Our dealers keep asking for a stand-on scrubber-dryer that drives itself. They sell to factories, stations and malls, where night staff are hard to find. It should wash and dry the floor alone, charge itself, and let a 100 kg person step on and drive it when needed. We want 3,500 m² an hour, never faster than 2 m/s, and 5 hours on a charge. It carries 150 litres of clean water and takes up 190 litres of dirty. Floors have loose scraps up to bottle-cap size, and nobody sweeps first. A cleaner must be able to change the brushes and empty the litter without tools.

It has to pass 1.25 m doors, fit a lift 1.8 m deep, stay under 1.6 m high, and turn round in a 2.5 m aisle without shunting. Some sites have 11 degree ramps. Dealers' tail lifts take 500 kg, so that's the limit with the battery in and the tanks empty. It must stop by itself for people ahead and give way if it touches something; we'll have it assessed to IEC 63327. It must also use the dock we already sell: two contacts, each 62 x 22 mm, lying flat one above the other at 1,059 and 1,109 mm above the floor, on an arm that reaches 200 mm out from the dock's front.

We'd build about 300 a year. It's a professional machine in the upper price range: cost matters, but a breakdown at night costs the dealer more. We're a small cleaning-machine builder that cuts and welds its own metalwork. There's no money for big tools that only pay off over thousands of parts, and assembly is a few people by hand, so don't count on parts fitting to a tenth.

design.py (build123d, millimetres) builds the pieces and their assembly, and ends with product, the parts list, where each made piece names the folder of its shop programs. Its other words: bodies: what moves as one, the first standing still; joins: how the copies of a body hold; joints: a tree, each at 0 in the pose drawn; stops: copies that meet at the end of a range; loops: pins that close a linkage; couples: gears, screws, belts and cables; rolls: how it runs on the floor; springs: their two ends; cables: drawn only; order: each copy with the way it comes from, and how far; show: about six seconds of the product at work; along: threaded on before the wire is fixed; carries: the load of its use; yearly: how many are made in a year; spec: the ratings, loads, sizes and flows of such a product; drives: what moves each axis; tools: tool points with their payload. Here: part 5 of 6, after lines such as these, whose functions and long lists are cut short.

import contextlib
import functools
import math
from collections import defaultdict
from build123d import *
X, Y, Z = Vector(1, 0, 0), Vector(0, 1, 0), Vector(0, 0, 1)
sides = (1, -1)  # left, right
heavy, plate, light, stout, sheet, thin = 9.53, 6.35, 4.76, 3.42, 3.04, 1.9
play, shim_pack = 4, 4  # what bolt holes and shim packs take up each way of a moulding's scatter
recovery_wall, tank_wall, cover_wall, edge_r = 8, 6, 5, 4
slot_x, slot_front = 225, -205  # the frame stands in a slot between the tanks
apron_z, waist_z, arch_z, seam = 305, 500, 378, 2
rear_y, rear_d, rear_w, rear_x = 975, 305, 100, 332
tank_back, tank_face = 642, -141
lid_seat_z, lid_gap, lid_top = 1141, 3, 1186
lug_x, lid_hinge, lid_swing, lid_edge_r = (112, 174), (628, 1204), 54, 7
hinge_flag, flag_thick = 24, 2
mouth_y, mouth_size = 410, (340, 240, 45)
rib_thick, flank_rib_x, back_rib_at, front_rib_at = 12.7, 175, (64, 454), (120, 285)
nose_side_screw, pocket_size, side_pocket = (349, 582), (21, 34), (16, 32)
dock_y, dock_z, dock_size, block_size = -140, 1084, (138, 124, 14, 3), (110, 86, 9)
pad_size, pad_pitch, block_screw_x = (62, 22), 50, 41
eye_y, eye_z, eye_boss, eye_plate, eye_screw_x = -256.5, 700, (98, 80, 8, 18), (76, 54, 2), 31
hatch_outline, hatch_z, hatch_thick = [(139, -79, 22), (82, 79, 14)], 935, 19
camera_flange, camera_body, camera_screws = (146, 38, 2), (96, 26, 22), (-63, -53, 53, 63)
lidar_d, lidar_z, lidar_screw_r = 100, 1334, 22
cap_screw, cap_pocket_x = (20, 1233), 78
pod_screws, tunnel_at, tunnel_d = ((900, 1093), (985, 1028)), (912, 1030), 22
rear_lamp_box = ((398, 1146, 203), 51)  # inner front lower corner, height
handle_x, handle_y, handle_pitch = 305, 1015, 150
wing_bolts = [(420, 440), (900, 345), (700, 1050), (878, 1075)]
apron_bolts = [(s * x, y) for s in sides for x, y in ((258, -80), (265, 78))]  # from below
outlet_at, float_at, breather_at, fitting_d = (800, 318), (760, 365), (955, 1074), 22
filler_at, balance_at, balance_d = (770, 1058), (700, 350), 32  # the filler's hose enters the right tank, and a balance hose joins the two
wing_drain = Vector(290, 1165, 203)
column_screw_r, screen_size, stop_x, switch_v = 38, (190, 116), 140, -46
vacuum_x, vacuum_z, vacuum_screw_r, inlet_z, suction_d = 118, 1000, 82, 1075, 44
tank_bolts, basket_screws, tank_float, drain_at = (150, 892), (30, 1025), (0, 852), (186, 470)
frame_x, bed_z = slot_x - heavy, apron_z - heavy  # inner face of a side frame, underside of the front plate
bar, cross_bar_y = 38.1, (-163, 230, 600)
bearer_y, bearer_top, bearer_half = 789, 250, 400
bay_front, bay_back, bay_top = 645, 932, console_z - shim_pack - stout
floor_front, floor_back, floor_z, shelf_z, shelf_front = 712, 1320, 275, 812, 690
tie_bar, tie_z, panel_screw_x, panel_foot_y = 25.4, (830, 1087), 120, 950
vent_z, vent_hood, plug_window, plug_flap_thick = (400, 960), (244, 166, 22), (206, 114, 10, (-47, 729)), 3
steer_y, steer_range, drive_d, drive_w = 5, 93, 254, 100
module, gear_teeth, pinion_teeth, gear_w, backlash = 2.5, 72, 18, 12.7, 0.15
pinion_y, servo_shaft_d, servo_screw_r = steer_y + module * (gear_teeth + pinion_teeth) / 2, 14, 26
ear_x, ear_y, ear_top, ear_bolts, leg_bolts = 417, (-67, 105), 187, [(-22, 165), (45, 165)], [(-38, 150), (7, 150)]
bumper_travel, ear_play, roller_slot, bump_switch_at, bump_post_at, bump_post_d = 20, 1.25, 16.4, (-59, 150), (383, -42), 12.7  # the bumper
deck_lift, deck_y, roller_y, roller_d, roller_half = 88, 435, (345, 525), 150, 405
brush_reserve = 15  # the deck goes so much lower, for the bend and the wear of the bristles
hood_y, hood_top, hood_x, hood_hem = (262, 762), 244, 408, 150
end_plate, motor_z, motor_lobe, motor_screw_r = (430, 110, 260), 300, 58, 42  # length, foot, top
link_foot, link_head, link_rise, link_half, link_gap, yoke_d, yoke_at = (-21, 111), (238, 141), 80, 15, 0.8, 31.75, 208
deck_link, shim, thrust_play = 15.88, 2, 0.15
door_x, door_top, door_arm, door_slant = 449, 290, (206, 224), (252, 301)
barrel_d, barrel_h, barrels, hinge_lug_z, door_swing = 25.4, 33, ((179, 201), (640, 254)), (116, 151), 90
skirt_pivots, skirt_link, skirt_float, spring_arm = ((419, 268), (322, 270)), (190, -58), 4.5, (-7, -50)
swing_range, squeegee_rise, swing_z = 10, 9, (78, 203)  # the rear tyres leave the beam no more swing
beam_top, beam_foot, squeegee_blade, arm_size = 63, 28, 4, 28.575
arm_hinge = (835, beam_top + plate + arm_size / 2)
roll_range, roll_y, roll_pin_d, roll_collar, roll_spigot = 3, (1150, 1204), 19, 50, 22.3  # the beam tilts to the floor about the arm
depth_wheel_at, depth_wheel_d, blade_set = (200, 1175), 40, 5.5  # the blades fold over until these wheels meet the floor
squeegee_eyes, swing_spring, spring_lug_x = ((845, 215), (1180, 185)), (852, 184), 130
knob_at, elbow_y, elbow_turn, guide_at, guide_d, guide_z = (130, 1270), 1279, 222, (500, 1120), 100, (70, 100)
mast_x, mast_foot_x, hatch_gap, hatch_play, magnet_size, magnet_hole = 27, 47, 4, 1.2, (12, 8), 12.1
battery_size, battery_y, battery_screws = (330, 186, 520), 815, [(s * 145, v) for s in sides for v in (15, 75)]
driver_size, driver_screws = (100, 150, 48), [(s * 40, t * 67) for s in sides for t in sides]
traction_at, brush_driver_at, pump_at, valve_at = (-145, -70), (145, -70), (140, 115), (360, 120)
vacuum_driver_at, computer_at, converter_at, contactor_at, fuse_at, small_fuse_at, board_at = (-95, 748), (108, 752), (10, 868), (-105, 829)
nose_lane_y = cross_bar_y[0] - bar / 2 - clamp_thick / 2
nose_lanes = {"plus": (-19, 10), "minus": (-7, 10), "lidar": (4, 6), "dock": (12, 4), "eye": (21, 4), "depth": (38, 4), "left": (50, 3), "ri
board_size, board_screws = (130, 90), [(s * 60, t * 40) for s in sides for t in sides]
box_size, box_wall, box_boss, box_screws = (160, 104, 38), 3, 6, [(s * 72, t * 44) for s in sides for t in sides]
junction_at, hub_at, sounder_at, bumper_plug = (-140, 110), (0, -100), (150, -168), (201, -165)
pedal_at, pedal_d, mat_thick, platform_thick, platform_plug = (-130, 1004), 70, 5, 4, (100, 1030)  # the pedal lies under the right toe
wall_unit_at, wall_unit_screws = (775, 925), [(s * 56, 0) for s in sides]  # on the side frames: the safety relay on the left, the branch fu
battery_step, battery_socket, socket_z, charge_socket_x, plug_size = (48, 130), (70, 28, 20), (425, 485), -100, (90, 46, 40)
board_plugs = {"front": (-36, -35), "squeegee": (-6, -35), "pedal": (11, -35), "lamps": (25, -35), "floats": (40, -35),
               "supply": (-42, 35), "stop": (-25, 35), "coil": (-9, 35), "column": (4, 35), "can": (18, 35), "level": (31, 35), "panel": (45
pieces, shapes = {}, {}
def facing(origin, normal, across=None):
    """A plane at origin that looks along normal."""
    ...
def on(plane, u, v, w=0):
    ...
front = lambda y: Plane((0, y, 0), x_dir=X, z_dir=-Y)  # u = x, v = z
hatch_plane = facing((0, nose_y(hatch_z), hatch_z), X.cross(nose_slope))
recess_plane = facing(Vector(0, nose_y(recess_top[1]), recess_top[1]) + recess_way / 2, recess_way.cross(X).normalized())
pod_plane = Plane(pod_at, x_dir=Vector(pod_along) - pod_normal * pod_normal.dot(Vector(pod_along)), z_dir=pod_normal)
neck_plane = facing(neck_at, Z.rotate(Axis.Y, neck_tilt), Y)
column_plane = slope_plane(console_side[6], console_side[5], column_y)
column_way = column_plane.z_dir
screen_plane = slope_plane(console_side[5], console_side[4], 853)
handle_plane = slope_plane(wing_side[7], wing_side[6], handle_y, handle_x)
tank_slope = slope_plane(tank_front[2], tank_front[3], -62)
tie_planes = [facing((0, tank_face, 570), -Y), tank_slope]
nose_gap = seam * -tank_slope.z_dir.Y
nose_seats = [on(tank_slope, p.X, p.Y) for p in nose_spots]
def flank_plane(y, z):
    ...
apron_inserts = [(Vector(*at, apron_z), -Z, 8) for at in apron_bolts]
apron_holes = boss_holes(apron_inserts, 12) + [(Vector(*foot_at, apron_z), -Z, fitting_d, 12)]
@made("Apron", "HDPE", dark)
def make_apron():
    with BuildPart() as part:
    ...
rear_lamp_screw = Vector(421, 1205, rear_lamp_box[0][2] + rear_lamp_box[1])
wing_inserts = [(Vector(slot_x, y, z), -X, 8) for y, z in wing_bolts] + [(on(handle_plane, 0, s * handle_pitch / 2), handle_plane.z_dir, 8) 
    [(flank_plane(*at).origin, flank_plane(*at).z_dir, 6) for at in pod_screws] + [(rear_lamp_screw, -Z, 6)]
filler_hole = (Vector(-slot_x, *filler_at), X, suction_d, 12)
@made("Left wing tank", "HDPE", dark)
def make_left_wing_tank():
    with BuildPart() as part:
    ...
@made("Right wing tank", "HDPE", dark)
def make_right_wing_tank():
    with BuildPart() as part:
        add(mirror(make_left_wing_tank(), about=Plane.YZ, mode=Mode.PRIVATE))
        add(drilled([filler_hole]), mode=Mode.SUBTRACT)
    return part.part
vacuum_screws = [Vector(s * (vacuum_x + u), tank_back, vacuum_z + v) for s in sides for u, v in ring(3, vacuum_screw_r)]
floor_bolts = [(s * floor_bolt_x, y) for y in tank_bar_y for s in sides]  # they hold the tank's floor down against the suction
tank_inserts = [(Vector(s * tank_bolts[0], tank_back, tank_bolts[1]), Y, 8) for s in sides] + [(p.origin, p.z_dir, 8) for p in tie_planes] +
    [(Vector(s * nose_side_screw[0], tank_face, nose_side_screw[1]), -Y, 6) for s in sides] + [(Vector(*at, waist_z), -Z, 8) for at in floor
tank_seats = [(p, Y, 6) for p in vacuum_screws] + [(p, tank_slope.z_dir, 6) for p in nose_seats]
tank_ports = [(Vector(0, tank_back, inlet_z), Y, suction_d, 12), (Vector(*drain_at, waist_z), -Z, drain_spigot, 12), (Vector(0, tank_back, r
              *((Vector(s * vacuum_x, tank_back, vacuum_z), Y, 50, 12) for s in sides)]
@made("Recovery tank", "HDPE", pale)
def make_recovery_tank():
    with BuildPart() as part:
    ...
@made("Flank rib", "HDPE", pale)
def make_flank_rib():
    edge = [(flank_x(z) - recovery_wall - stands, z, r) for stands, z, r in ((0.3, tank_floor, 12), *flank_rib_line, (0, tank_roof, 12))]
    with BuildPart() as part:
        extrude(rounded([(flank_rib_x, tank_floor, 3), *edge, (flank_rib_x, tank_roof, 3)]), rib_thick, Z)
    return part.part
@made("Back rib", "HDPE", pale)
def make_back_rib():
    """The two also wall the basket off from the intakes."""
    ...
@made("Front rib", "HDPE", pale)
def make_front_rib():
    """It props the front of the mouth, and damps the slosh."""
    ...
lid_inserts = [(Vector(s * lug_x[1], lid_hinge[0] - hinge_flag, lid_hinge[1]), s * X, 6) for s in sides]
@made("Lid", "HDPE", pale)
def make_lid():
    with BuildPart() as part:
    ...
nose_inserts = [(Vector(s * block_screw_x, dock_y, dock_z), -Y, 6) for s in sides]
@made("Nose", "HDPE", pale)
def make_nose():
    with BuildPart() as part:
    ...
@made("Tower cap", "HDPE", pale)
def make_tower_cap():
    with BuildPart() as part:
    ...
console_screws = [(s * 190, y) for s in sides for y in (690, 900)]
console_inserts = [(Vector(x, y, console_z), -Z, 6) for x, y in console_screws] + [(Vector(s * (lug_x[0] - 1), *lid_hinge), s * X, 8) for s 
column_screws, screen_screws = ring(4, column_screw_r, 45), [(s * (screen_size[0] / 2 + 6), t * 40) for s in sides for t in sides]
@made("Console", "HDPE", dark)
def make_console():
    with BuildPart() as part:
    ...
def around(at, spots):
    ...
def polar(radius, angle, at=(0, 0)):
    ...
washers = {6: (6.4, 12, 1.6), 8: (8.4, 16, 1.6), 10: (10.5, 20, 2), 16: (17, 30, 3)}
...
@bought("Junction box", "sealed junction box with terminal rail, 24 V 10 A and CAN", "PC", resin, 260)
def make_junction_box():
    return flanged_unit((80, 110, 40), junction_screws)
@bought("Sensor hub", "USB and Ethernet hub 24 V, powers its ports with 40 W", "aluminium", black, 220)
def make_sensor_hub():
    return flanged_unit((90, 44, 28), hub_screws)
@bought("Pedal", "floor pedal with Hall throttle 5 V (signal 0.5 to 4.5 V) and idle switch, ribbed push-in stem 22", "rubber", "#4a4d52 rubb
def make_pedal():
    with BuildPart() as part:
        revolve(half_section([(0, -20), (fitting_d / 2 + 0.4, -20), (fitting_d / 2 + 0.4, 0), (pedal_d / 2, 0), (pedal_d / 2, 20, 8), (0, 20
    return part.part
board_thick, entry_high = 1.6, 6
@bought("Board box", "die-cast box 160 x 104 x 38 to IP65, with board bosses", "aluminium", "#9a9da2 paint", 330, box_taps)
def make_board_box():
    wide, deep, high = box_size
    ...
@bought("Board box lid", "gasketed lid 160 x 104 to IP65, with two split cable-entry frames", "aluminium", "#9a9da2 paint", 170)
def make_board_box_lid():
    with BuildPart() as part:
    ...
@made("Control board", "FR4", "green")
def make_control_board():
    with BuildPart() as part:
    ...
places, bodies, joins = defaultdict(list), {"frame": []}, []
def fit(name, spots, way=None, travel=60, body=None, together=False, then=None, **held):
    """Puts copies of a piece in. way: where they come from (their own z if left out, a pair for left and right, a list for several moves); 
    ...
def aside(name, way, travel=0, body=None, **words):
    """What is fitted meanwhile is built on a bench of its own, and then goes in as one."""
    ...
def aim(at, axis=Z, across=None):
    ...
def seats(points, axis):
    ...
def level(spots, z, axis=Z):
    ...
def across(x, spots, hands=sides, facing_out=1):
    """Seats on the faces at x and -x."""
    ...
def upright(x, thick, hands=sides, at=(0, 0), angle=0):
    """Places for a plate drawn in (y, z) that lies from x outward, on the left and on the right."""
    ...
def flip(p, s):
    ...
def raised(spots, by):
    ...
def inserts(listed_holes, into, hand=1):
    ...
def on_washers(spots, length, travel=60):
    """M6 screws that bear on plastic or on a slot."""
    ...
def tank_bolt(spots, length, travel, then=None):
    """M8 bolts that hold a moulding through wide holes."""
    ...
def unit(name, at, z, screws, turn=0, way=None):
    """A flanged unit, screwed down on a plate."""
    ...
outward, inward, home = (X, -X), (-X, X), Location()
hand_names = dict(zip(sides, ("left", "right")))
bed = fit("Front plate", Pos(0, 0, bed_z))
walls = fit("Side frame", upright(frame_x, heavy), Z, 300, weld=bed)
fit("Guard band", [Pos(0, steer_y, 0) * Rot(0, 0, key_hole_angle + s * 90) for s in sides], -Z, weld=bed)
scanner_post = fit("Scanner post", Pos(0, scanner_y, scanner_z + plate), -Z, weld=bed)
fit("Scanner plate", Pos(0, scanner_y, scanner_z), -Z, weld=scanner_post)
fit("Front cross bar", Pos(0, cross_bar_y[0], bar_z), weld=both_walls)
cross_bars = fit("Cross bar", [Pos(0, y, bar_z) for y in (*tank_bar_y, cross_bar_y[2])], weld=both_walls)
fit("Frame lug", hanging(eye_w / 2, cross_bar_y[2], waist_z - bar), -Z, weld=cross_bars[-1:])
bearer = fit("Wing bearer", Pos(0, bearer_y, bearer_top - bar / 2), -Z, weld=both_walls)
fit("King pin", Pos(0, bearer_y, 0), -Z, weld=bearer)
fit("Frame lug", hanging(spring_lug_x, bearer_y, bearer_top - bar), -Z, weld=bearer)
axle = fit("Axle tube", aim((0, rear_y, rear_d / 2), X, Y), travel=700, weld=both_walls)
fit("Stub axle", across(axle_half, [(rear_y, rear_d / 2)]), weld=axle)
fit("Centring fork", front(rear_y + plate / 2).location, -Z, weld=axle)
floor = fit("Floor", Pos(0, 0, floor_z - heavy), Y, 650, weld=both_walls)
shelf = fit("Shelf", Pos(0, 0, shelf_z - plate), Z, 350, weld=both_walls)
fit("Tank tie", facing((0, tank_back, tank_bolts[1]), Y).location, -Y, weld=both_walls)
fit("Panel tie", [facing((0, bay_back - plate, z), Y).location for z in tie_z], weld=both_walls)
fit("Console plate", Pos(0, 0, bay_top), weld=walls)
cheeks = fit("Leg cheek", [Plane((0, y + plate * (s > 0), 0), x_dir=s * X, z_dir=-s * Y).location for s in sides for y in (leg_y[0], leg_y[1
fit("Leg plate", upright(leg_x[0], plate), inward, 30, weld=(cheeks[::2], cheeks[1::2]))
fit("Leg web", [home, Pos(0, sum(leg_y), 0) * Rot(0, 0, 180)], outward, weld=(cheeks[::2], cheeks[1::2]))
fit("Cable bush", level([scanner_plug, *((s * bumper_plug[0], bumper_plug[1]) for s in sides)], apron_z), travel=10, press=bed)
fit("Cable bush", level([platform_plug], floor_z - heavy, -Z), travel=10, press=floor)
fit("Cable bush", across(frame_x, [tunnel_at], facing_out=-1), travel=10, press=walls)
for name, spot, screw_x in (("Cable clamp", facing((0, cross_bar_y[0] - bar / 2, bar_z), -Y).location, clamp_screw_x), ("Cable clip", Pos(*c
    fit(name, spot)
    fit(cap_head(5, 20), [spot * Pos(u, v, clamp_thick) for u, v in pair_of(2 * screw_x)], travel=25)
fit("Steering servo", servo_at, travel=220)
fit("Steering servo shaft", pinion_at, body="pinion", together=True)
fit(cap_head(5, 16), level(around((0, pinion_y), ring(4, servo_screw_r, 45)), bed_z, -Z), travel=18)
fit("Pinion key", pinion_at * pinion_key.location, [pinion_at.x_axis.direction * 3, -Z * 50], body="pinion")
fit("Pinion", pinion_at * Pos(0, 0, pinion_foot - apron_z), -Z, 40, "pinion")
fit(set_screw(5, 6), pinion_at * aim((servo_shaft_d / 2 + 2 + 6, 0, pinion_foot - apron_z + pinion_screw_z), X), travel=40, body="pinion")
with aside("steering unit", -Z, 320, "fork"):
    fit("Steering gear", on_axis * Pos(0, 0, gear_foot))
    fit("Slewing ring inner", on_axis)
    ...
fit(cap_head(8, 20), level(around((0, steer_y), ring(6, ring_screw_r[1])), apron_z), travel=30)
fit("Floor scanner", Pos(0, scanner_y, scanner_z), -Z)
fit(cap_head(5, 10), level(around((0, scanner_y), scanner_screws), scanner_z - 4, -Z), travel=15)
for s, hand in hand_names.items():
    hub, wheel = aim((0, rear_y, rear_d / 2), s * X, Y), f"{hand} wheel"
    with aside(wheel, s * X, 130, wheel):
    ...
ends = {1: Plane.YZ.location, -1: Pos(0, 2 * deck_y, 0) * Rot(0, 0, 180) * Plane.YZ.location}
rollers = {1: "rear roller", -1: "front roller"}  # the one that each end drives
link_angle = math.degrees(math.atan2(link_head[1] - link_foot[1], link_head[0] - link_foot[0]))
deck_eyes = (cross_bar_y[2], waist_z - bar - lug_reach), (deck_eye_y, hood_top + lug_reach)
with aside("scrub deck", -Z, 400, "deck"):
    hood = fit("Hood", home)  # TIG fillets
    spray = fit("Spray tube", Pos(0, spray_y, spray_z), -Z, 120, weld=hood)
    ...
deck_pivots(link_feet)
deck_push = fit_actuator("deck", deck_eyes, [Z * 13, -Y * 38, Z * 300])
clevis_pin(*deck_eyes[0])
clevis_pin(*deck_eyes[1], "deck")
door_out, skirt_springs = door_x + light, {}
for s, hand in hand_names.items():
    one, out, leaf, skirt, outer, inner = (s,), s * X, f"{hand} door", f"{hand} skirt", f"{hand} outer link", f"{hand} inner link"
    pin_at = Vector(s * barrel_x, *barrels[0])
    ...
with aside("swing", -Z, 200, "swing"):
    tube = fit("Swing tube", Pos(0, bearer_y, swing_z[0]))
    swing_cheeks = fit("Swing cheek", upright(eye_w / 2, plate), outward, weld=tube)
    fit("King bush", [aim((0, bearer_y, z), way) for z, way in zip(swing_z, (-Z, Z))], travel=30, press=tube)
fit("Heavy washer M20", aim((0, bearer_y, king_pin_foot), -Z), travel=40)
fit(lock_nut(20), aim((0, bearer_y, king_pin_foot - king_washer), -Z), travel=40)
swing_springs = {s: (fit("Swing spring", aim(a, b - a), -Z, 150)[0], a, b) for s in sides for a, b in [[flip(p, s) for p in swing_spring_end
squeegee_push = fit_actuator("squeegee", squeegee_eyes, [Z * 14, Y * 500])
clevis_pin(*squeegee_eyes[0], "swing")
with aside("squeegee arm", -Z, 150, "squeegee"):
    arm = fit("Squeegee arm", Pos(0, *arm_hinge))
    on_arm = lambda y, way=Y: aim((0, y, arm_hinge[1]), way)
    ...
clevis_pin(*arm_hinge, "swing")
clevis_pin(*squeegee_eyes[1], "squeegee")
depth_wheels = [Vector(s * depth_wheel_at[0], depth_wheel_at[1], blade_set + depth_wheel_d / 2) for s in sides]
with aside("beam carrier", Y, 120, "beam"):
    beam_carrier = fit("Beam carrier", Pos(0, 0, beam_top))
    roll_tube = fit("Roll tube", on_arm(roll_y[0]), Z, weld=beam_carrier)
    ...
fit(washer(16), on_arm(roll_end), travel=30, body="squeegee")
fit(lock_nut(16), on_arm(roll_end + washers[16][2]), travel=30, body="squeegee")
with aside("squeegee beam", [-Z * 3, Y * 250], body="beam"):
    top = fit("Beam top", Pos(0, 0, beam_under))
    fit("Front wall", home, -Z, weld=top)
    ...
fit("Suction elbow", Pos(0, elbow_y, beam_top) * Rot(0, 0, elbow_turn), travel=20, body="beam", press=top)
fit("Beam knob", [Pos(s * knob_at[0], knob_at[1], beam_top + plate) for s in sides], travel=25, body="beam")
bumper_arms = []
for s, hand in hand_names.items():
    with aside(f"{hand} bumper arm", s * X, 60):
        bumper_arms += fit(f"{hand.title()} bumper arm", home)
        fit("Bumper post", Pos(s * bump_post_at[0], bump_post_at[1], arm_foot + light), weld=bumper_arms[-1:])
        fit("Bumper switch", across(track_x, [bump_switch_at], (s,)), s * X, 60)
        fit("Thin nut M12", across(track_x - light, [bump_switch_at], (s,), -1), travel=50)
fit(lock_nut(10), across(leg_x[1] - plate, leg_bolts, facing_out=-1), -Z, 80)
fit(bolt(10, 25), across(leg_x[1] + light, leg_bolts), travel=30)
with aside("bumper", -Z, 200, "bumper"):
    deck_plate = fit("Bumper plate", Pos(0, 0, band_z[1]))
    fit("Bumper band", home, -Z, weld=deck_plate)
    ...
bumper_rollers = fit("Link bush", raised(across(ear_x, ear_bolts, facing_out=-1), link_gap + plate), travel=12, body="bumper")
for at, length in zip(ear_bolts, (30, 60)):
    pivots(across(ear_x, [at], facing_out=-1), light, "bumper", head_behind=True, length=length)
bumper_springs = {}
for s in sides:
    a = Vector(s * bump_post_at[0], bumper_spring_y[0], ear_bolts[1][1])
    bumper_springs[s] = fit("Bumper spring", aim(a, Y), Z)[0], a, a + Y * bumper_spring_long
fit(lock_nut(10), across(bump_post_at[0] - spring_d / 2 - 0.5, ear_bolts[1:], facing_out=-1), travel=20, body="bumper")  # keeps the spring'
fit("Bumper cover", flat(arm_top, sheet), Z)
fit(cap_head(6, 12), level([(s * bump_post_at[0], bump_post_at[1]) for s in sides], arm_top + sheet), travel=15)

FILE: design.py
# power stage and water on the front plate
unit("Traction driver", traction_at, apron_z, driver_screws)
unit("Brush driver", brush_driver_at, apron_z, driver_screws)
unit("Pump", pump_at, apron_z, pump_screws, 0, [Z * 10, Y * 22, Z * 200])
unit("Junction box", junction_at, apron_z, junction_screws)
unit("Sensor hub", hub_at, apron_z, hub_screws)
unit("Sounder", sounder_at, apron_z, sounder_screws)
for name, s in (("Water valve", 1), ("Strainer", -1)):
    spot = Pos(s * valve_at[0], valve_at[1], bed_z) * Rot(0, 180, 0)
    fit(name, spot, travel=40)
    fit(cap_head(5, 10), [spot * Pos(u, v, unit_foot) for u, v in valve_screws], travel=15)

# the clean-water tanks
for s, hand in hand_names.items():
    turned = lambda plane: aim(flip(plane.origin, s), flip(plane.z_dir, s), flip(plane.x_dir, s))
    with aside(f"{hand} wing", s * X, 300):
        wing = fit(f"{hand.title()} wing tank", home)
        inserts(wing_inserts, wing, s)
        fit("Tank fitting", across(slot_x, [balance_at], (s,), -1), weld=wing)
        if s < 0:
            fit("Inlet", aim(*filler_hole[:2]), weld=wing)
        fit("Vent fitting", across(slot_x, [breather_at], (s,), -1), weld=wing)
        fit("Drain plug", aim(flip(wing_drain, s), -Z), weld=wing)
        fit("Tank outlet", aim((s * slot_x, *outlet_at), -s * X, -Y), weld=wing)
        fit("Float switch", across(slot_x, [float_at], (s,), -1), travel=90, weld=wing)
        with aside(f"{hand} rear lamp", -Z, 70):
            lamp = fit(f"{hand.title()} rear lamp", home)
            fit("LED module", turned(rear_led_seat), glue=lamp)
            fit("Lamp shield", Plane((0, rear_lamp_box[0][1] - shield_thick * (s < 0), 0), x_dir=s * X, z_dir=-s * Y).location, -Y, glue=lamp)
        on_washers([aim(flip(rear_lamp_screw - Z * 10, s), -Z)], 20, 70)
        fit(f"{hand.title()} pod", turned(pod_plane) * Rot(0, 0, 90 - 90 * s), s * X)
        on_washers([turned(flank_plane(*at).offset(pod_foot)) for at in pod_screws], 16)
        fit("Depth camera", turned(pod_plane))
        fit("Tapping screw", [turned(pod_plane) * Pos(u, 0, camera_flange[2]) for u in camera_screws], travel=15)
        fit("Handle", turned(handle_plane))
        fit(cap_head(8, 30), [turned(handle_plane) * Pos(0, t * handle_pitch / 2, handle_foot) for t in sides], travel=100)
    for at, way in zip(wing_bolts, (Z, Y, Y, Y - Z / 3)):
        tank_bolt(across(frame_x, [at], (s,), -1), 25, 90, way * 450)

# recovery tank and console
with aside("recovery tank", [-Y * 45, Z * 400]):
    tank = fit("Recovery tank", home)
    inserts(tank_inserts, tank)
    fit("Flanged insert M6", [aim(at, out) for at, out, _ in tank_seats], travel=30, weld=tank)
    fit("Inlet", aim(*tank_ports[0][:2]), weld=tank)
    fit("Drain elbow", aim(*tank_ports[1][:2], Y), weld=tank)
    fit("Relief valve", aim(*tank_ports[2][:2]), weld=tank)
    fit("Float switch", aim((tank_float[0], tank_back, tank_float[1]), Y), travel=90, weld=tank)
    through_mouth = [-Y * 140, Z * 320]
    for s in sides:
        fit("Flank rib", Plane((0, mouth_y + s * rib_thick / 2, 0), x_dir=s * X, z_dir=-s * Y).location, [-s * X * 290, Z * 720], weld=tank)
    fit("Front rib", front(front_rib_at[1]).location, [Y * 110, Z * 720], weld=tank)
    fit("Back rib", upright(back_rib_at[0], rib_thick), [-Y * 140, Z * 720], weld=tank)
    for s, hand in hand_names.items():
        with aside(f"{hand} intake", through_mouth):
            intake = facing((s * vacuum_x, tank_inside, vacuum_z), -Y).location
            cage = fit("Float cage", intake, weld=tank)
            fit("Demister", intake * aim((0, -cage_long - sock_foot, cage_out), Y), -Z, 70, press=cage)
    studs = lambda y, way: [aim((s * basket_screws[0], y, basket_screws[1]), way, Z) for s in sides]
    fit("Sealing washer M5", studs(tank_back, Y), travel=10)
    fit(button(5, 25), studs(tank_back + 1, Y), travel=30)
    fit("Nut M5", studs(tank_inside, -Y), travel=130, then=Z * 250)
    fit("Basket", home, through_mouth)
    fit("Wing nut M5", studs(basket_back - basket_thick, -Y), travel=102, then=Z * 250)
    fit("Mouth seal", Pos(0, mouth_y, lid_seat_z), press=tank)
tank_bolt(seats([(s * tank_bolts[0], tank_back + plate, tank_bolts[1]) for s in sides], Y), 25, 28)
tank_bolt(level(floor_bolts, waist_z - bar, -Z), 55, 58)
with aside("lid", Z, 120, "lid"):
    lid = fit("Lid", home)
    inserts(lid_inserts, lid)
fit("Shim pack", level(console_screws, bay_top + stout))  # they set the lid's hinge to the tank's height
with aside("console", Z, 200):
    console = fit("Console", home)
    inserts(console_inserts, console)
    fit("Column plate", column_plane.offset(-cover_wall - plate).location, [-column_way * 10, -Z * 50, Y * 45, -Z * 150])
    fit("Screen", screen_plane.location)
    fit("Tapping screw", [screen_plane.location * Pos(u, v, 2) for u, v in screen_screws], travel=15)
    for name, s, v in (("Stop button", -1, 0), ("Key switch", 1, 0), ("Horn button", -1, switch_v), ("Direction switch", 1, switch_v), ("Reset button", -1, -switch_v), ("Mode switch", 1, -switch_v)):
        fit(name, screen_plane.location * Pos(s * stop_x, v))
        fit("Panel nut", screen_plane.location * Pos(s * stop_x, v, -cover_wall) * Rot(180, 0, 0), travel=100)
    fit("Filler neck", neck_plane.location, weld=console)
    fit("Filler cap", neck_plane.location, together=True)
    column_at = column_plane.location
    fit("Column", column_at, travel=80)
    column_shaft = fit("Column shaft", column_at, body="hand wheel", together=True)
    fit(cap_head(6, 20), [column_at * Pos(u, v, 6) for u, v in column_screws], travel=22)
    fit("Hand wheel", column_at, body="hand wheel", press=column_shaft)
    fit(washer(10), column_at * Pos(0, 0, hub_z[1]), body="hand wheel")
    fit(lock_nut(10), column_at * Pos(0, 0, hub_z[1] + washers[10][2]), body="hand wheel")
fit("Heavy washer M6", level(console_screws, bay_top, -Z), travel=90, then=Y * 350)
fit(cap_head(6, 20), level(console_screws, bay_top - 3, -Z), travel=90, then=Y * 350)
lid_pins = [aim((s * (lug_x[0] - 1), *lid_hinge), s * X, -Y) for s in sides]
for spot in lid_pins:
    fit("Lid pin", spot, travel=90)
    fit("Lid pin barrel", spot, body="lid", together=True, press=lid)
fit(button(6, 16), [aim(at + out * flag_thick, out) for at, out, _ in lid_inserts], travel=20, body="lid")

# the bay behind the tank
from_behind = [Z * 50, Y * 350]
unit("Vacuum driver", vacuum_driver_at, shelf_z, driver_screws, 90, from_behind)
for name, at, screws in (("Computer", computer_at, computer_screws), ("Converter", converter_at, converter_screws), ("Contactor", contactor_at, contactor_screws), ("Fuse", fuse_at, fuse_screws),
                         ("Control fuse", small_fuse_at, small_fuse_screws)):
    unit(name, at, shelf_z, screws, 0, from_behind)
board_z = shelf_z + box_wall + box_boss
with aside("board box", from_behind):
    fit("Board box", Pos(*board_at, shelf_z))
    fit("Control board", Pos(*board_at, board_z))
    fit(cap_head(3, 6), level(around(board_at, board_screws), board_z + board_thick))
    fit("Board box lid", Pos(*board_at, shelf_z + box_size[2]))
    fit(cap_head(4, 12), level(around(board_at, box_screws), shelf_z + box_size[2] + box_wall), travel=15)
fit(cap_head(5, 12), level(around(board_at, box_screws), shelf_z - plate, -Z), travel=15)
for name, s in (("Safety relay", 1), ("Branch fuses", -1)):
    spot = aim((s * frame_x, *wall_unit_at), -s * X, Y)
    fit(name, spot, [-s * X * 60, Y * 350])
    fit(cap_head(5, 10), [spot * Pos(u, v, unit_foot) for u, v in wall_unit_screws], travel=60, then=Y * 350)
fans = [aim((s * vacuum_x, tank_back, vacuum_z), Y, X) * Rot(0, 0, horn_angle * (s < 0)) for s in sides]
fit("Vacuum gasket", fans, travel=20)
fan_motors = fit("Vacuum motor", raised(fans, nose_gap), tuple([Y * 35, -s * X * 12 - Z * 6, Y * 300] for s in sides))
fit(cap_head(6, 16), seats([p + Y * (nose_gap + vacuum_ear) for p in vacuum_screws], Y), [Y * 190, -Z * 6, Y * 150])
for s, motor in zip(sides, fan_motors):
    spot = Plane((s * vacuum_x, tank_back + nose_gap + horn_z, vacuum_z), x_dir=s * X, z_dir=-s * Y)
    fit("Silencer", spot.location, [on(spot, *polar(21, -horn_angle)) - spot.origin, -Z * 140, -s * X * 30, Y * 400], press=[motor])

# mast, tower cap, nose and apron
fit("Shim pack", [plane.location for plane in tie_planes], travel=20)
with aside("mast", Z - Y, 200):
    foot = fit("Mast foot", Pos(0, cross_bar_y[0], waist_z))
    masts = fit("Mast plate", upright(mast_x, plate), Z, weld=foot)
    both_masts = (masts[:1], masts[1:])
    camera_back = port_camera.offset(-port_camera_deep - plate)
    fit("Mast tie", [plane.location for plane in (*(tie.offset(shim_pack) for tie in tie_planes), camera_back)], Y, weld=both_masts)
    head = fit("Mast head", Pos(0, 0, mast_top), weld=masts)
    fit("Cap bar", aim((0, *cap_screw), X), travel=150, weld=both_masts)
    fit("Cable bush", aim((0, 0, mast_top), -Z), travel=10, press=head)
    fit("Lidar", Pos(0, 0, lidar_z))
    fit(cap_head(5, 12), level(lidar_screws, mast_top, -Z), travel=15)
    fit("Dock camera", port_camera.location)
    fit(button(8, 16), camera_back.location * Rot(180, 0, 0), travel=17)
mast_feet, mast_ties = level(around((0, cross_bar_y[0]), pair_of(2 * mast_foot_x)), mast_foot_top), [plane.offset(shim_pack + plate).location for plane in tie_planes]
fit(washer(8), mast_feet, travel=30, then=-Y * 200)
fit(bolt(8, 20), raised(mast_feet, washers[8][2]), travel=30, then=-Y * 200)
fit("Large washer M8", mast_ties, travel=40)
fit(button(8, 25), raised(mast_ties, 2), travel=40)
fit("Tower cap", home, travel=260)
on_washers(across(cap_pocket_x, [cap_screw]), 16, 50)
with aside("nose", -Y, 300):
    nose = fit("Nose", home)
    inserts(nose_inserts, nose)
    dock = facing((0, dock_y, dock_z), -Y).location
    block = fit("Charging block", dock)
    fit("Charging pad", [dock * Pos(0, s * pad_pitch / 2, block_size[2]) for s in sides], press=block)
    fit(button(6, 16), [dock * Pos(u, v, block_size[2] - 4) for u, v in pair_of(2 * block_screw_x)], travel=25)
    eye = facing((0, eye_y, eye_z), -Y).location
    with aside("eye", -Y, 40):
        eye_cover = fit("Eye plate", eye)
        fit("Eye camera", eye, Y, glue=eye_cover)
    fit("Tapping screw", [eye * Pos(u, v, thin) for u, v in pair_of(2 * eye_screw_x)], travel=15)
    fit("Depth camera", recess_plane.location)
    fit("Tapping screw", [recess_plane.location * Pos(u, 0, camera_flange[2]) for u in camera_screws], travel=15)
    for s, hand in hand_names.items():
        with aside(f"{hand} lamp", -Y, 100):
            lens = fit(f"{hand.title()} lens", home, snap=nose)
            fit("LED module", facing(flip(led_seat.origin, s), -led_seat.z_dir).location, glue=lens)
on_washers(seats([p + tank_slope.z_dir * (nose_gap + cover_wall) for p in nose_seats], tank_slope.z_dir), 16, 80)
on_washers(seats([(s * nose_side_screw[0], tank_face - cover_wall, nose_side_screw[1]) for s in sides], -Y), 16, 80)
with aside("hatch", tank_slope.z_dir, 50):
    hatch = fit("Hatch", hatch_plane.location)
    fit("Magnet", [hatch_plane.location * Pos(u, v, -hatch_thick - hatch_gap) for u, v in hatch_magnets], -hatch_plane.z_dir, 15, glue=hatch, magnet=masts)

with aside("apron", -Y, 600):  # it comes off by itself, and opens the way to the drivers and the pump
    apron = fit("Apron", home)
    inserts(apron_inserts, apron)
    fit("Apron plug", aim(*apron_holes[-1][:2]), weld=apron)
tank_bolt(level(apron_bolts, bed_z, -Z), 25, 28)

# battery and knee panel
battery = fit("Battery", Pos(0, battery_y, floor_z), Y, 650)
fit(bolt(8, 20), level(around((0, battery_y), battery_screws), floor_z - heavy, -Z), travel=22)
fit("Battery plug", [Pos(0, battery_y, floor_z) * socket.location for socket in sockets], travel=80, press=battery)
fit("Socket cap", Pos(0, battery_y, floor_z) * charge_socket.location, travel=80, press=battery)
fit("Pedal", Pos(*pedal_at, floor_z), press=floor)
fit("Mat", Pos(0, 0, floor_z + platform_thick), rests=fit("Platform switch", Pos(0, 0, floor_z), glue=floor))
with aside("knee panel", Y + Z, 100):
    panel = fit("Knee panel", home)
    fit("Vent hood", front(bay_back + thin + vent_hood[2]).location * Pos(0, vent_z[1]), Y, weld=panel)
    flap_y = bay_back + thin + plug_flap_thick
    fit("Plug flap", front(flap_y).location, Y)
    fit("Plug strap", front(flap_y + thin).location, Y)
    fit(button(6, 16), seats([(x, flap_y + thin, z) for x, z in plug_flap_screws], Y), travel=20)
    fit(lock_nut(6), seats([(x, bay_back, z) for x, z in plug_flap_screws], -Y), travel=15)
    fit("Grommet", aim((drain_port[0], bay_back, drain_port[1]), Y), travel=10, press=panel)
    drain_cap = facing((drain_port[0], bay_back + thin, 940), Y, -X).location
    fit("Drain cap", drain_cap)
    fit(button(6, 10), drain_cap * Pos(40, 0, -thin) * Rot(180, 0, 0), travel=15)
fit(button(6, 10), seats([(s * panel_screw_x, bay_back + thin, z) for s in sides for z in tie_z], Y) + level([(s * panel_screw_x, panel_foot_y) for s in sides], floor_z + thin), travel=15)

def copies(name):
    shape = shapes[name]()
    return [place * shape for place in places[name]]


if __name__ == "__main__":
    assembly = Compound(children=[
        *copies("Front plate"),  # Front plate
        *copies("Side frame"),  # Side frame
        *copies("Guard band"),  # Guard band
        *copies("Scanner post"),  # Scanner post
        *copies("Scanner plate"),  # Scanner plate
        *copies("Front cross bar"),  # Front cross bar
        *copies("Cross bar"),  # Cross bar
        *copies("Frame lug"),  # Frame lug
        *copies("Wing bearer"),  # Wing bearer
        *copies("King pin"),  # King pin
        *copies("Axle tube"),  # Axle tube
        *copies("Stub axle"),  # Stub axle
        *copies("Centring fork"),  # Centring fork
        *copies("Floor"),  # Floor
        *copies("Shelf"),  # Shelf
        *copies("Tank tie"),  # Tank tie
        *copies("Panel tie"),  # Panel tie
        *copies("Console plate"),  # Console plate
        *copies("Leg cheek"),  # Leg cheek
        *copies("Leg plate"),  # Leg plate
        *copies("Leg web"),  # Leg web
        *copies("Cable bush"),  # Cable bush
        *copies("Cable clamp"),  # Cable clamp
        *copies("Cap screw M5x20"),  # Cap screw M5x20
        *copies("Cable clip"),  # Cable clip
        *copies("Steering servo"),  # Steering servo
        *copies("Steering servo shaft"),  # Steering servo shaft
        *copies("Cap screw M5x16"),  # Cap screw M5x16
        *copies("Pinion key"),  # Pinion key
        *copies("Pinion"),  # Pinion
        *copies("Set screw M5x6"),  # Set screw M5x6
        *copies("Steering gear"),  # Steering gear
        *copies("Slewing ring inner"),  # Slewing ring inner
        *copies("Slewing ring outer"),  # Slewing ring outer
        *copies("Cap screw M8x16"),  # Cap screw M8x16
        *copies("Guard disc"),  # Guard disc
        *copies("Fork"),  # Fork
        *copies("Fork lip"),  # Fork lip
        *copies("Cap screw M8x20"),  # Cap screw M8x20
        *copies("Drive motor"),  # Drive motor
        *copies("Drive motor gland"),  # Drive motor gland
        *copies("Drive wheel"),  # Drive wheel
        *copies("Bolt M8x16"),  # Bolt M8x16
        *copies("Floor scanner"),  # Floor scanner
        *copies("Cap screw M5x10"),  # Cap screw M5x10
        *copies("Wheel centre"),  # Wheel centre
        *copies("Rear tyre"),  # Rear tyre
        *copies("Bearing 6205 outer ring"),  # Bearing 6205 outer ring
        *copies("Bearing 6205 inner ring"),  # Bearing 6205 inner ring
        *copies("Hub spacer"),  # Hub spacer
        *copies("Hub washer"),  # Hub washer
        *copies("Lock nut M16"),  # Lock nut M16
        *copies("Wheel cover"),  # Wheel cover
        *copies("Countersunk screw M5x12"),  # Countersunk screw M5x12
        *copies("Hood"),  # Hood
        *copies("Spray tube"),  # Spray tube
        *copies("End plate"),  # End plate
        *copies("Sill"),  # Sill
        *copies("Hopper rail"),  # Hopper rail
        *copies("Hopper end"),  # Hopper end
        *copies("Deck bracket"),  # Deck bracket
        *copies("Deck rib"),  # Deck rib
        *copies("Front hinge lug"),  # Front hinge lug
        *copies("Hinge pin"),  # Hinge pin
        *copies("Rear hinge lug"),  # Rear hinge lug
        *copies("Tube plug"),  # Tube plug
        *copies("Hose barb"),  # Hose barb
        *copies("Flap"),  # Flap
        *copies("Flap strap"),  # Flap strap
        *copies("Button screw M6x20"),  # Button screw M6x20
        *copies("Lock nut M6"),  # Lock nut M6
        *copies("Bearing housing"),  # Bearing housing
        *copies("Bearing 6203 outer ring"),  # Bearing 6203 outer ring
        *copies("Bearing 6203 inner ring"),  # Bearing 6203 inner ring
        *copies("Spindle spacer"),  # Spindle spacer
        *copies("Drive spindle"),  # Drive spindle
        *copies("Countersunk screw M5x16"),  # Countersunk screw M5x16
        *copies("Key"),  # Key
        *copies("Pulley"),  # Pulley
        *copies("Spindle washer"),  # Spindle washer
        *copies("Lock nut M10"),  # Lock nut M10
        *copies("Brush motor"),  # Brush motor
        *copies("Brush motor shaft"),  # Brush motor shaft
        *copies("Washer M6"),  # Washer M6
        *copies("Cap screw M6x20"),  # Cap screw M6x20
        *copies("Belt"),  # Belt
        *copies("Belt guard"),  # Belt guard
        *copies("Belt guard rim"),  # Belt guard rim
        *copies("Belt guard post"),  # Belt guard post
        *copies("Button screw M5x25"),  # Button screw M5x25
        *copies("Pulley cap"),  # Pulley cap
        *copies("Cap screw M5x25"),  # Cap screw M5x25
        *copies("Roller brush"),  # Roller brush
        *copies("Idler spindle"),  # Idler spindle
        *copies("Idler plate"),  # Idler plate
        *copies("Roller spring"),  # Roller spring
        *copies("Shoulder screw"),  # Shoulder screw
        *copies("Idler knob"),  # Idler knob
        *copies("Hopper"),  # Hopper
        *copies("Hopper grip"),  # Hopper grip
        *copies("Clinch nut M6"),  # Clinch nut M6
        *copies("Hopper knob"),  # Hopper knob
        *copies("Yoke tube"),  # Yoke tube
        *copies("Upper link"),  # Upper link
        *copies("Link bush"),  # Link bush
        *copies("Lower link"),  # Lower link
        *copies("Washer M10"),  # Washer M10
        *copies("Deck sleeve"),  # Deck sleeve
        *copies("Bolt M10x45"),  # Bolt M10x45
        *copies("Actuator"),  # Actuator
        *copies("Actuator rod"),  # Actuator rod
        *copies("Bolt M10x60"),  # Bolt M10x60
        *copies("Door"),  # Door
        *copies("Door flange"),  # Door flange
        *copies("Barrel"),  # Barrel
        *copies("Rear barrel"),  # Rear barrel
        *copies("Peg"),  # Peg
        *copies("Skirt carrier"),  # Skirt carrier
        *copies("Blade bar"),  # Blade bar
        *copies("Tail plate"),  # Tail plate
        *copies("Blade cap"),  # Blade cap
        *copies("Side blade"),  # Side blade
        *copies("Side strap"),  # Side strap
        *copies("Button screw M8x20"),  # Button screw M8x20
        *copies("Tail blade"),  # Tail blade
        *copies("Tail strap"),  # Tail strap
        *copies("Button screw M5x12"),  # Button screw M5x12
        *copies("Outer link"),  # Outer link
        *copies("Spring peg"),  # Spring peg
        *copies("Inner link"),  # Inner link
        *copies("Pivot sleeve"),  # Pivot sleeve
        *copies("Bolt M10x30"),  # Bolt M10x30
        *copies("Bolt M10x55"),  # Bolt M10x55
        *copies("Link pin"),  # Link pin
        *copies("Skirt spring"),  # Skirt spring
        *copies("Large washer M8"),  # Large washer M8
        *copies("Lock nut M8"),  # Lock nut M8
        *copies("Latch pin"),  # Latch pin
        *copies("Swing tube"),  # Swing tube
        *copies("Swing cheek"),  # Swing cheek
        *copies("King bush"),  # King bush
        *copies("Heavy washer M20"),  # Heavy washer M20
        *copies("Lock nut M20"),  # Lock nut M20
        *copies("Swing spring"),  # Swing spring
        *copies("Squeegee arm"),  # Squeegee arm
        *copies("Roll pin"),  # Roll pin
        *copies("Horn"),  # Horn
        *copies("Arm bush"),  # Arm bush
        *copies("Arm sleeve"),  # Arm sleeve
        *copies("Beam carrier"),  # Beam carrier
        *copies("Roll tube"),  # Roll tube
        *copies("Swing bush"),  # Swing bush
        *copies("Depth wheel fork"),  # Depth wheel fork
        *copies("Depth wheel"),  # Depth wheel
        *copies("Nut M10"),  # Nut M10
        *copies("Washer M16"),  # Washer M16
        *copies("Beam top"),  # Beam top
        *copies("Front wall"),  # Front wall
        *copies("Rear wall"),  # Rear wall
        *copies("Roller post"),  # Roller post
        *copies("Front blade"),  # Front blade
        *copies("Front strap"),  # Front strap
        *copies("Rear blade"),  # Rear blade
        *copies("Rear strap"),  # Rear strap
        *copies("Guide roller"),  # Guide roller
        *copies("Washer M8"),  # Washer M8
        *copies("Button screw M8x12"),  # Button screw M8x12
        *copies("Suction elbow"),  # Suction elbow
        *copies("Beam knob"),  # Beam knob
        *copies("Left bumper arm"),  # Left bumper arm
        *copies("Bumper post"),  # Bumper post
        *copies("Bumper switch"),  # Bumper switch
        *copies("Thin nut M12"),  # Thin nut M12
        *copies("Right bumper arm"),  # Right bumper arm
        *copies("Bolt M10x25"),  # Bolt M10x25
        *copies("Bumper plate"),  # Bumper plate
        *copies("Bumper band"),  # Bumper band
        *copies("Bumper rail"),  # Bumper rail
        *copies("Bumper ear"),  # Bumper ear
        *copies("Rail plug"),  # Rail plug
        *copies("Strip brush"),  # Strip brush
        *copies("Bumper spring"),  # Bumper spring
        *copies("Bumper cover"),  # Bumper cover
        *copies("Cap screw M6x12"),  # Cap screw M6x12
        *copies("Traction driver"),  # Traction driver
        *copies("Brush driver"),  # Brush driver
        *copies("Pump"),  # Pump
        *copies("Junction box"),  # Junction box
        *copies("Sensor hub"),  # Sensor hub
        *copies("Sounder"),  # Sounder
        *copies("Water valve"),  # Water valve
        *copies("Strainer"),  # Strainer
        *copies("Left wing tank"),  # Left wing tank
        *copies("Insert M6"),  # Insert M6
        *copies("Insert M8"),  # Insert M8
        *copies("Tank fitting"),  # Tank fitting
        *copies("Vent fitting"),  # Vent fitting
        *copies("Drain plug"),  # Drain plug
        *copies("Tank outlet"),  # Tank outlet
        *copies("Float switch"),  # Float switch
        *copies("Left rear lamp"),  # Left rear lamp
        *copies("LED module"),  # LED module
        *copies("Lamp shield"),  # Lamp shield
        *copies("Left pod"),  # Left pod
        *copies("Cap screw M6x16"),  # Cap screw M6x16
        *copies("Depth camera"),  # Depth camera
        *copies("Tapping screw"),  # Tapping screw
        *copies("Handle"),  # Handle
        *copies("Cap screw M8x30"),  # Cap screw M8x30
        *copies("Tank washer"),  # Tank washer
        *copies("Bolt M8x25"),  # Bolt M8x25
        *copies("Right wing tank"),  # Right wing tank
        *copies("Inlet"),  # Inlet
        *copies("Right rear lamp"),  # Right rear lamp
        *copies("Right pod"),  # Right pod
        *copies("Recovery tank"),  # Recovery tank
        *copies("Flanged insert M6"),  # Flanged insert M6
        *copies("Drain elbow"),  # Drain elbow
        *copies("Relief valve"),  # Relief valve
        *copies("Flank rib"),  # Flank rib
        *copies("Front rib"),  # Front rib
        *copies("Back rib"),  # Back rib
        *copies("Float cage"),  # Float cage
        *copies("Demister"),  # Demister
        *copies("Sealing washer M5"),  # Sealing washer M5
        *copies("Nut M5"),  # Nut M5
        *copies("Basket"),  # Basket
        *copies("Wing nut M5"),  # Wing nut M5
        *copies("Mouth seal"),  # Mouth seal
        *copies("Bolt M8x55"),  # Bolt M8x55
        *copies("Lid"),  # Lid
        *copies("Shim pack"),  # Shim pack
        *copies("Console"),  # Console
        *copies("Column plate"),  # Column plate
        *copies("Screen"),  # Screen
        *copies("Stop button"),  # Stop button
        *copies("Panel nut"),  # Panel nut
        *copies("Key switch"),  # Key switch
        *copies("Horn button"),  # Horn button
        *copies("Direction switch"),  # Direction switch
        *copies("Reset button"),  # Reset button
        *copies("Mode switch"),  # Mode switch
        *copies("Filler neck"),  # Filler neck
        *copies("Filler cap"),  # Filler cap
        *copies("Column"),  # Column
        *copies("Column shaft"),  # Column shaft
        *copies("Hand wheel"),  # Hand wheel
        *copies("Heavy washer M6"),  # Heavy washer M6
        *copies("Lid pin"),  # Lid pin
        *copies("Lid pin barrel"),  # Lid pin barrel
        *copies("Button screw M6x16"),  # Button screw M6x16
        *copies("Vacuum driver"),  # Vacuum driver
        *copies("Computer"),  # Computer
        *copies("Converter"),  # Converter
        *copies("Contactor"),  # Contactor
        *copies("Fuse"),  # Fuse
        *copies("Control fuse"),  # Control fuse
        *copies("Board box"),  # Board box
        *copies("Control board"),  # Control board
        *copies("Cap screw M3x6"),  # Cap screw M3x6
        *copies("Board box lid"),  # Board box lid
        *copies("Cap screw M4x12"),  # Cap screw M4x12
        *copies("Cap screw M5x12"),  # Cap screw M5x12
        *copies("Safety relay"),  # Safety relay
        *copies("Branch fuses"),  # Branch fuses
        *copies("Vacuum gasket"),  # Vacuum gasket
        *copies("Vacuum motor"),  # Vacuum motor
        *copies("Silencer"),  # Silencer
        *copies("Mast foot"),  # Mast foot
        *copies("Mast plate"),  # Mast plate
        *copies("Mast tie"),  # Mast tie
        *copies("Mast head"),  # Mast head
        *copies("Cap bar"),  # Cap bar
        *copies("Lidar"),  # Lidar
        *copies("Dock camera"),  # Dock camera
        *copies("Button screw M8x16"),  # Button screw M8x16
        *copies("Bolt M8x20"),  # Bolt M8x20
        *copies("Button screw M8x25"),  # Button screw M8x25
        *copies("Tower cap"),  # Tower cap
        *copies("Nose"),  # Nose
        *copies("Charging block"),  # Charging block
        *copies("Charging pad"),  # Charging pad
        *copies("Eye plate"),  # Eye plate
        *copies("Eye camera"),  # Eye camera
        *copies("Left lens"),  # Left lens
        *copies("Right lens"),  # Right lens
        *copies("Hatch"),  # Hatch
        *copies("Magnet"),  # Magnet
        *copies("Apron"),  # Apron
        *copies("Apron plug"),  # Apron plug
        *copies("Battery"),  # Battery
        *copies("Battery plug"),  # Battery plug
        *copies("Socket cap"),  # Socket cap
        *copies("Pedal"),  # Pedal
        *copies("Platform switch"),  # Platform switch
        *copies("Mat"),  # Mat
        *copies("Knee panel"),  # Knee panel
        *copies("Vent hood"),  # Vent hood
        *copies("Plug flap"),  # Plug flap
        *copies("Plug strap"),  # Plug strap
        *copies("Grommet"),  # Grommet
        *copies("Drain cap"),  # Drain cap
        *copies("Button screw M6x10"),  # Button screw M6x10
    ])


def hinge(name, on_body, moves, at, axis, **words):
    return {"name": name, "type": "hinge", "on": on_body, "moves": moves, "at": list(Vector(at)), "axis": list(axis), **words}


def slide(name, on_body, moves, at, axis, travel, **words):
    return {"name": name, "type": "slide", "on": on_body, "moves": moves, "at": list(Vector(at)), "axis": list(axis), "range": travel, **words}


def loop(first, second, at):
    return {"between": [first, second], "at": list(Vector(at)), "axis": list(X)}


def swung(point, about, angle):
    return polar(math.dist(point, about), math.degrees(math.atan2(point[1] - about[1], point[0] - about[0])) + angle, about)


def deck_stroke(drop):
    """How far the deck's actuator runs out to lower the deck so far."""
    turn = math.degrees(math.asin((link_head[1] - link_foot[1] - drop) / link_long)) - link_angle
    fall = Vector(swung(link_head, link_foot, turn)) - Vector(link_head)
    return (Vector(deck_eyes[1]) + fall - Vector(deck_eyes[0])).length - math.dist(*deck_eyes)


squeegee_press, squeegee_stroke = (math.dist(*squeegee_eyes) - math.dist(squeegee_eyes[0], swung(squeegee_eyes[1], arm_hinge, angle))
                                   for angle in (-math.degrees(blade_set / (depth_wheel_at[1] - arm_hinge[0])), squeegee_rise))
link_mid, outer_x, inner_x = link_x + deck_link / 2, door_out + link_gap + plate / 2, door_x - link_gap - plate / 2

joints = [
    hinge("steering", "frame", "fork", (0, steer_y, gear_top), Z, range=[-steer_range, steer_range]),
    hinge("pinion", "frame", "pinion", (0, pinion_y, apron_z), Z),
    hinge("traction", "fork", "drive wheel", (0, steer_y, drive_d / 2), X),
    hinge("yoke", "frame", "yoke", (0, *link_feet[1]), X),
    hinge("deck", "yoke", "deck", (0, *link_heads[1]), X),
    hinge("deck actuator", "frame", "deck actuator", (0, *deck_eyes[0]), X),
    slide("deck lift", "deck actuator", "deck rod", (0, *deck_eyes[1]), deck_push, [0, deck_stroke(deck_lift + brush_reserve)]),
    hinge("squeegee swing", "frame", "swing", (0, bearer_y, sum(swing_z) / 2), Z, range=[-swing_range, swing_range]),
    hinge("squeegee arm", "swing", "squeegee", (0, *arm_hinge), X),
    hinge("squeegee actuator", "swing", "squeegee actuator", (0, *squeegee_eyes[0]), X),
    slide("squeegee lift", "squeegee actuator", "squeegee rod", (0, *squeegee_eyes[1]), -squeegee_push, [squeegee_press, squeegee_stroke]),
    hinge("squeegee roll", "squeegee", "beam", (0, sum(roll_y) / 2, arm_hinge[1]), Y, range=[-roll_range, roll_range], after={"squeegee lift": squeegee_stroke}),
    slide("bumper", "frame", "bumper", (0, *ear_bolts[0]), Y, [0, bumper_travel]),
    hinge("hand wheel", "frame", "hand wheel", column_plane.origin, column_way, holds_by=["Column-1", "Column shaft-1"]),
    hinge("lid", "frame", "lid", (0, *lid_hinge), -X, range=[0, lid_swing], holds_by=["Lid pin-1", "Lid pin barrel-1"])]
loops = [loop("deck rod", "deck", (0, *deck_eyes[1])), loop("squeegee rod", "squeegee", (0, *squeegee_eyes[1]))]
couples = [{"follows": "pinion", "drive": "steering", "ratio": -gear_teeth / pinion_teeth, "between": ["Pinion-1", "Steering gear-1"]}]
drives = [{"joint": "steering", "by": ["Steering servo-1", "Steering servo shaft-1"], "rated": 108, "peak": 250, "speed": 90},
          {"joint": "traction", "by": ["Drive motor-1", "Drive wheel-1"], "rated": 95, "peak": 240, "speed": 812, "brake": True},
          {"joint": "deck lift", "by": ["Actuator-1", "Actuator rod-1"], "rated": 2500, "peak": 3000, "speed": 12, "brake": True},
          {"joint": "squeegee lift", "by": ["Actuator-2", "Actuator rod-2"], "rated": 2500, "peak": 3000, "speed": 12, "brake": True}]
stops, springs = [], []
for k, (s, hand) in enumerate(hand_names.items()):
    motor, roller = ((ends[s] * Pos(*at, hood_x)).position for at in (motor_at, driven_at))
    joints += [hinge(f"{hand} wheel", "frame", f"{hand} wheel", (s * (rear_x + rear_w / 2), rear_y, rear_d / 2), X),
               hinge(f"{hand} lower link", "frame", f"{hand} lower link", (s * link_mid, *link_foot), X),
               hinge(rollers[s], "deck", rollers[s], roller, -s * X),  # their undersides run toward each other
               hinge(f"{hand} brush motor", "deck", f"{hand} brush motor", motor, -s * X),
               hinge(f"{hand} door", "deck", f"{hand} door", (s * barrel_x, barrels[0][0], barrels[0][1] + barrel_h / 2), -s * Z, range=[0, door_swing], after={f"{hand} latch": latch_long}),
               slide(f"{hand} latch", f"{hand} door", f"{hand} latch", (s * barrel_x, *barrels[1]), Z, [0, latch_long], comes_out=True),
               hinge(f"{hand} skirt", f"{hand} door", f"{hand} outer link", (s * outer_x, *skirt_pivots[0]), X, range=[0, skirt_float]),
               hinge(f"{hand} blade", f"{hand} outer link", f"{hand} skirt", (s * outer_x, *skirt_ends[0]), X),
               hinge(f"{hand} inner link", f"{hand} door", f"{hand} inner link", (s * inner_x, *skirt_pivots[1]), X),
               hinge(f"{hand} depth wheel", "beam", f"{hand} depth wheel", depth_wheels[k], X),
               hinge(f"{hand} guide roller", "beam", f"{hand} guide roller", (s * guide_at[0], guide_at[1], sum(guide_z) / 2), Z)]
    loops += [loop(f"{hand} lower link", "deck", (s * link_mid, *link_head)), loop(f"{hand} inner link", f"{hand} skirt", (s * inner_x, *skirt_ends[1]))]
    couples.append({"follows": f"{hand} brush motor", "drive": rollers[s], "between": [f"Brush motor shaft-{k + 1}", f"Pulley-{k + 1}"], "belt": f"Belt-{k + 1}"})
    drives.append({"joint": rollers[s], "by": [f"Brush motor-{k + 1}", f"Brush motor shaft-{k + 1}"], "rated": 11, "peak": 22, "speed": 3600})
    stops += [{"joint": f"{hand} skirt", "at": 0, "between": [f"Inner link-{k + 1}", f"Peg-{2 * k + 1}"]},
              {"joint": f"{hand} skirt", "at": skirt_float, "between": [f"Outer link-{k + 1}", f"Peg-{2 * k + 2}"]},
              {"joint": f"{hand} door", "at": 0, "between": [f"Door-{k + 1}", rear_lugs[k]]},
              {"joint": f"{hand} door", "at": door_swing, "between": [f"Skirt carrier-{k + 1}", front_lugs[1][k]]},
              {"joint": f"{hand} latch", "at": 0, "between": [f"Latch pin-{k + 1}", f"Rear barrel-{k + 1}"]},
              *({"joint": "bumper", "at": at, "between": [bumper_rollers[2 * k], bumper_arms[k]]} for at in (0, bumper_travel)),
              {"joint": "squeegee roll", "at": -s * roll_range, "between": [horns[k], beam_carrier[0]]},
              {"joint": "squeegee swing", "at": -s * swing_range, "between": [swing_cheeks[k], bearer[0]]}]
    springs += [{"copy": copy, "from": [first, list(a)], "to": [second, list(b)]} for (copy, a, b), first, second in (
        (skirt_springs[s], f"{hand} door", f"{hand} outer link"), (swing_springs[s], "swing", "frame"), (bumper_springs[s], "frame", "bumper"))]


def run(d, finish, *corners):
    """A cable or hose by its corners, each bent at a good three diameters. A body's name makes the corners after it ride on that body."""
    body, spots = "frame", []
    for corner in corners:
        body, spots = (corner, spots) if isinstance(corner, str) else (body, spots + [(body, Vector(corner))])
    ways = [(b - a).normalized() for (_, a), (_, b) in zip(spots, spots[1:])]
    through = [(*spots[0], ways[0])]
    for (body, at), come, go in zip(spots[1:], ways, ways[1:]):
        lead = 3.2 * d * math.tan(math.radians(come.get_angle(go)) / 2)
        through += [(body, at - come * lead, come), (body, at + go * lead, go)] if lead > 0.1 else [(body, at, go)]
    return {"d": d, "finish": finish, "through": [[body, [round(c, 2) for c in at], [round(c, 4) for c in way]] for body, at, way in through + [(*spots[-1], ways[-1])]]}


live, lead, signal, hose = "red rubber", "black rubber", "#2a2a2e rubber", "#2a2a2e plastic"
riser_y, loft_z, duct_z = 668, 912, 430  # down in front of the battery, over the shelf, under the tank
lane = {name: x for name, (x, _) in nose_lanes.items()}
post = lambda at, z, u=0, v=0: Vector(at[0] + u, at[1] + v, z)
over = lambda p, z: Vector(p.X, p.Y, z)
hop = lambda a, b, z: (a, over(a, z), over(b, z), b)
plug_y, bay_lane = battery_y + socket_y + plug_size[2] / 2, (190, 700)  # the battery's leads run forward on its left, and across in front of it
battery_lead = lambda k, v, s=1: Vector(s * plug_size[0] / 2, plug_y, floor_z + socket_z[k] + v)
round_battery = lambda a, x: (a, (bay_lane[0], a.Y, a.Z), (*bay_lane, a.Z), (x, bay_lane[1], a.Z))
wall_port = lambda s, u, v=0, high=0: Vector(s * (frame_x - wall_unit_size[2] - high), wall_unit_at[0] + u, wall_unit_at[1] + v)
branch = {name: wall_port(-1, *at, 6) for name, at in zip(("traction", "brushes", "steering", "vacuum", "in"), branch_posts)}
inboard = lambda a, x: (a, (x, a.Y, a.Z))
button_lead = lambda x, v=0, deep=70: (on(screen_plane, x, v, -deep), on(screen_plane, x, v, -40))
plug = {name: post(board_at, board_z + board_thick, *at) for name, at in board_plugs.items()}
fuse_in, fuse_out = (post(fuse_at, shelf_z + 32, *at) for at in pair_of(50))
small_fuse_in, small_fuse_out = (post(small_fuse_at, shelf_z + 28, 0, s * 11) for s in sides)
switch_out, switch_in = (post(contactor_at, shelf_z + 62, *at) for at in pair_of(26))
post_z = driver_size[2] + 6
fan_posts = [post(vacuum_driver_at, shelf_z + post_z, v, u) for u, v in driver_posts]
traction_posts, brush_posts = ([post(at, apron_z + post_z, *p) for p in driver_posts] for at in (traction_at, brush_driver_at))
converter_port, computer_port, junction_port, hub_port, pump_port = (functools.partial(post, at, z) for at, z in (
    (converter_at, shelf_z + 34), (computer_at, shelf_z + 50), (junction_at, apron_z + 40), (hub_at, apron_z + 28), (pump_at, apron_z + 70)))
forward = lambda a, x, z=loft_z, low=duct_z, y=riser_y: (a, over(a, z), (x, y, z), (x, y, low))
land = lambda b, z=duct_z: (over(b, z), b)
into_nose = lambda a, x, z: (a, over(a, z), (x, nose_lane_y, z))
up_mast = lambda x, v, off=24: [(x, nose_lane_y, on(tank_slope, 0, -345, off).Z), on(tank_slope, x, v, off)]
under_floor = lambda a, x, z: (*forward(a, x, z, floor_z - heavy - 7, riser_y + 6),)
rear_led = lambda s: flip(rear_led_seat.origin + rear_led_seat.z_dir * led_size[2], s)
elbow_way = Vector(polar(1, elbow_turn))
elbow_end = Vector(0, elbow_y, beam_top + elbow_rise) + elbow_way * elbow_reach
exhaust = Vector(vacuum_x + polar(horn_reach + 12, horn_angle)[0], tank_back + nose_gap + horn_z, vacuum_z - silencer_long)
valve_z, duct_lead_z = bed_z - valve_rise, gear_foot + 4
actuator_back = lambda eyes: aim((0, *eyes[0]), Vector(0, *eyes[1]) - Vector(0, *eyes[0]), X) * Pos(actuator_motor_x + 21, 0, 45)
deck_port, squeegee_port = actuator_back(deck_eyes).position, actuator_back(squeegee_eyes).position

# Supply rails
#   36 V 300 A  battery, its main plug (the isolator, behind the knee panel's flap), fuse, contactor with precharge, branch fuses:
#               125 A traction driver (hub motor, its brake and encoder), 100 A brush driver (2 x 50 A), 60 A vacuum driver (2 x 30 A), 15 A steering servo.
#   36 V 100 A  charging pads, the battery's own fused charge port: its protection board keeps the pads dead until the dock answers over the infrared link, which it feeds and reads itself.
#               A charger's lead goes into the capped socket behind the flap. Both work with the key off.
#   24 V 15 A   fuse, control fuse, key switch, converter: computer (screen, side cameras, and through the 40 W hub both lidars and the front cameras) and control board.
#   Control board, 24 V 10 A: safety relay; behind it both actuators (limited to 2.9 A for the deck, 1.9 A for the squeegee), pump and contactor coil (1 A fuse); on a 2 A fuse valve, lamps and sounder.
#               5 V: column (two tracks, whose sum must be 5 V), pedal and the actuators' potentiometers. It reads direction switch and float switches; CAN to computer, battery, drivers and servo.
#               The throttle counts only once the rider stands on the platform with the pedal up, and has then moved the direction switch out of neutral.
#   The safety relay is a configurable controller; the computer takes no part in it, and stays on. Its inputs: stop button, floor scanner, both bumper switches, platform switch,
#               mode switch, reset button, the traction encoder and the contactor's mirror contact.
#     Stop      the stop button cuts actuators, pump and coil, so that steering, brushes, vacuum and traction drop, and by a second path takes the traction torque off, which closes the brake.
#     Ahead     scanner and bumper stop forward travel only, by that second path; the contactor stays in, and the machine steers and backs away at 0.3 m/s at most, sounding.
#     Fields    the encoder's speed picks the scanner's field: 0.9 m at 1.8 m/s, 0.4 m at 1 m/s, 0.1 m at 0.3 m/s. Under 0.1 m/s, to dock, the field ends at the bumper, which then guards alone.
#     Manual    the scanner only warns, and the platform switch must be shut; in automatic it must be open.
# Lugs, small plugs, cable ties, hose clips and the motor lead's aramid sleeve are left out
cables = [
    run(12, live, battery_lead(0, 0, -1), (-202, 892, floor_z + socket_z[0]), (-202, fuse_in.Y, 925), *land(fuse_in, 925)),
    run(12, live, *hop(fuse_out, switch_in, loft_z + 1)),
    run(12, live, switch_out, over(switch_out, wall_unit_at[1]), branch["in"]),
    run(8, live, *inboard(branch["vacuum"], -150), *land(fan_posts[2], 905)[1:]),
    *(run(d, live, *inboard(branch[name], x), (x, riser_y, wall_unit_at[1] - 20), (x, riser_y, duct_z), *way) for name, d, x, way in (
        ("traction", 10, -138, ((traction_posts[3].X, 300, duct_z), *land(traction_posts[3]))),
        ("brushes", 9, -100, ((-100, 330, duct_z - 14), (brush_posts[5].X, 190, duct_z + 14), *land(brush_posts[5], duct_z + 14))),
        ("steering", 7, -82, ((-82, 300, duct_z + 12), (-82, pinion_y, duct_z + 12), (-48, pinion_y, duct_z + 12))))),
    run(13, lead, *round_battery(battery_lead(0, -12), -36), (-36, bay_lane[1], 402), (-36, 450, 402), (traction_posts[4].X, 330, 402), *land(traction_posts[4], 402)),
    run(8, lead, *round_battery(battery_lead(0, 12), 20), (-30, riser_y, 740), (-30, riser_y, 893), *land(fan_posts[0], 893)),
    run(9, lead, *hop(traction_posts[4], brush_posts[4], 394)),
    run(7, lead, *hop(traction_posts[5], Vector(-70, pinion_y - 12, 420), 385)[:2], (-80, pinion_y - 10, duct_z + 2), (-48, pinion_y - 10, duct_z + 2)),
    *(run(d, colour, *hop(start, Vector(-5, steer_y + v, 320), duct_z + 4), "fork", (-5, steer_y + v, duct_lead_z), (drive_x - 21, steer_y + v, duct_lead_z),
          *((drive_x - 15, steer_y + v, drive_d / 2 + up) for up in (100, 77)))
      for (v, d), colour, start in zip(motor_leads, (live, lead, signal), traction_posts)),
    *(run(10, lead, start, over(start, 440), (s * 135, 0, 446), (s * 135, 300, 446), (s * 118, 545, 446), "deck", (s * 118, 545, 330), (s * 125, deck_y, motor_z), (s * (hood_x - motor_long), deck_y, motor_z))
      for s, start in zip(sides, brush_posts[1::-1])),
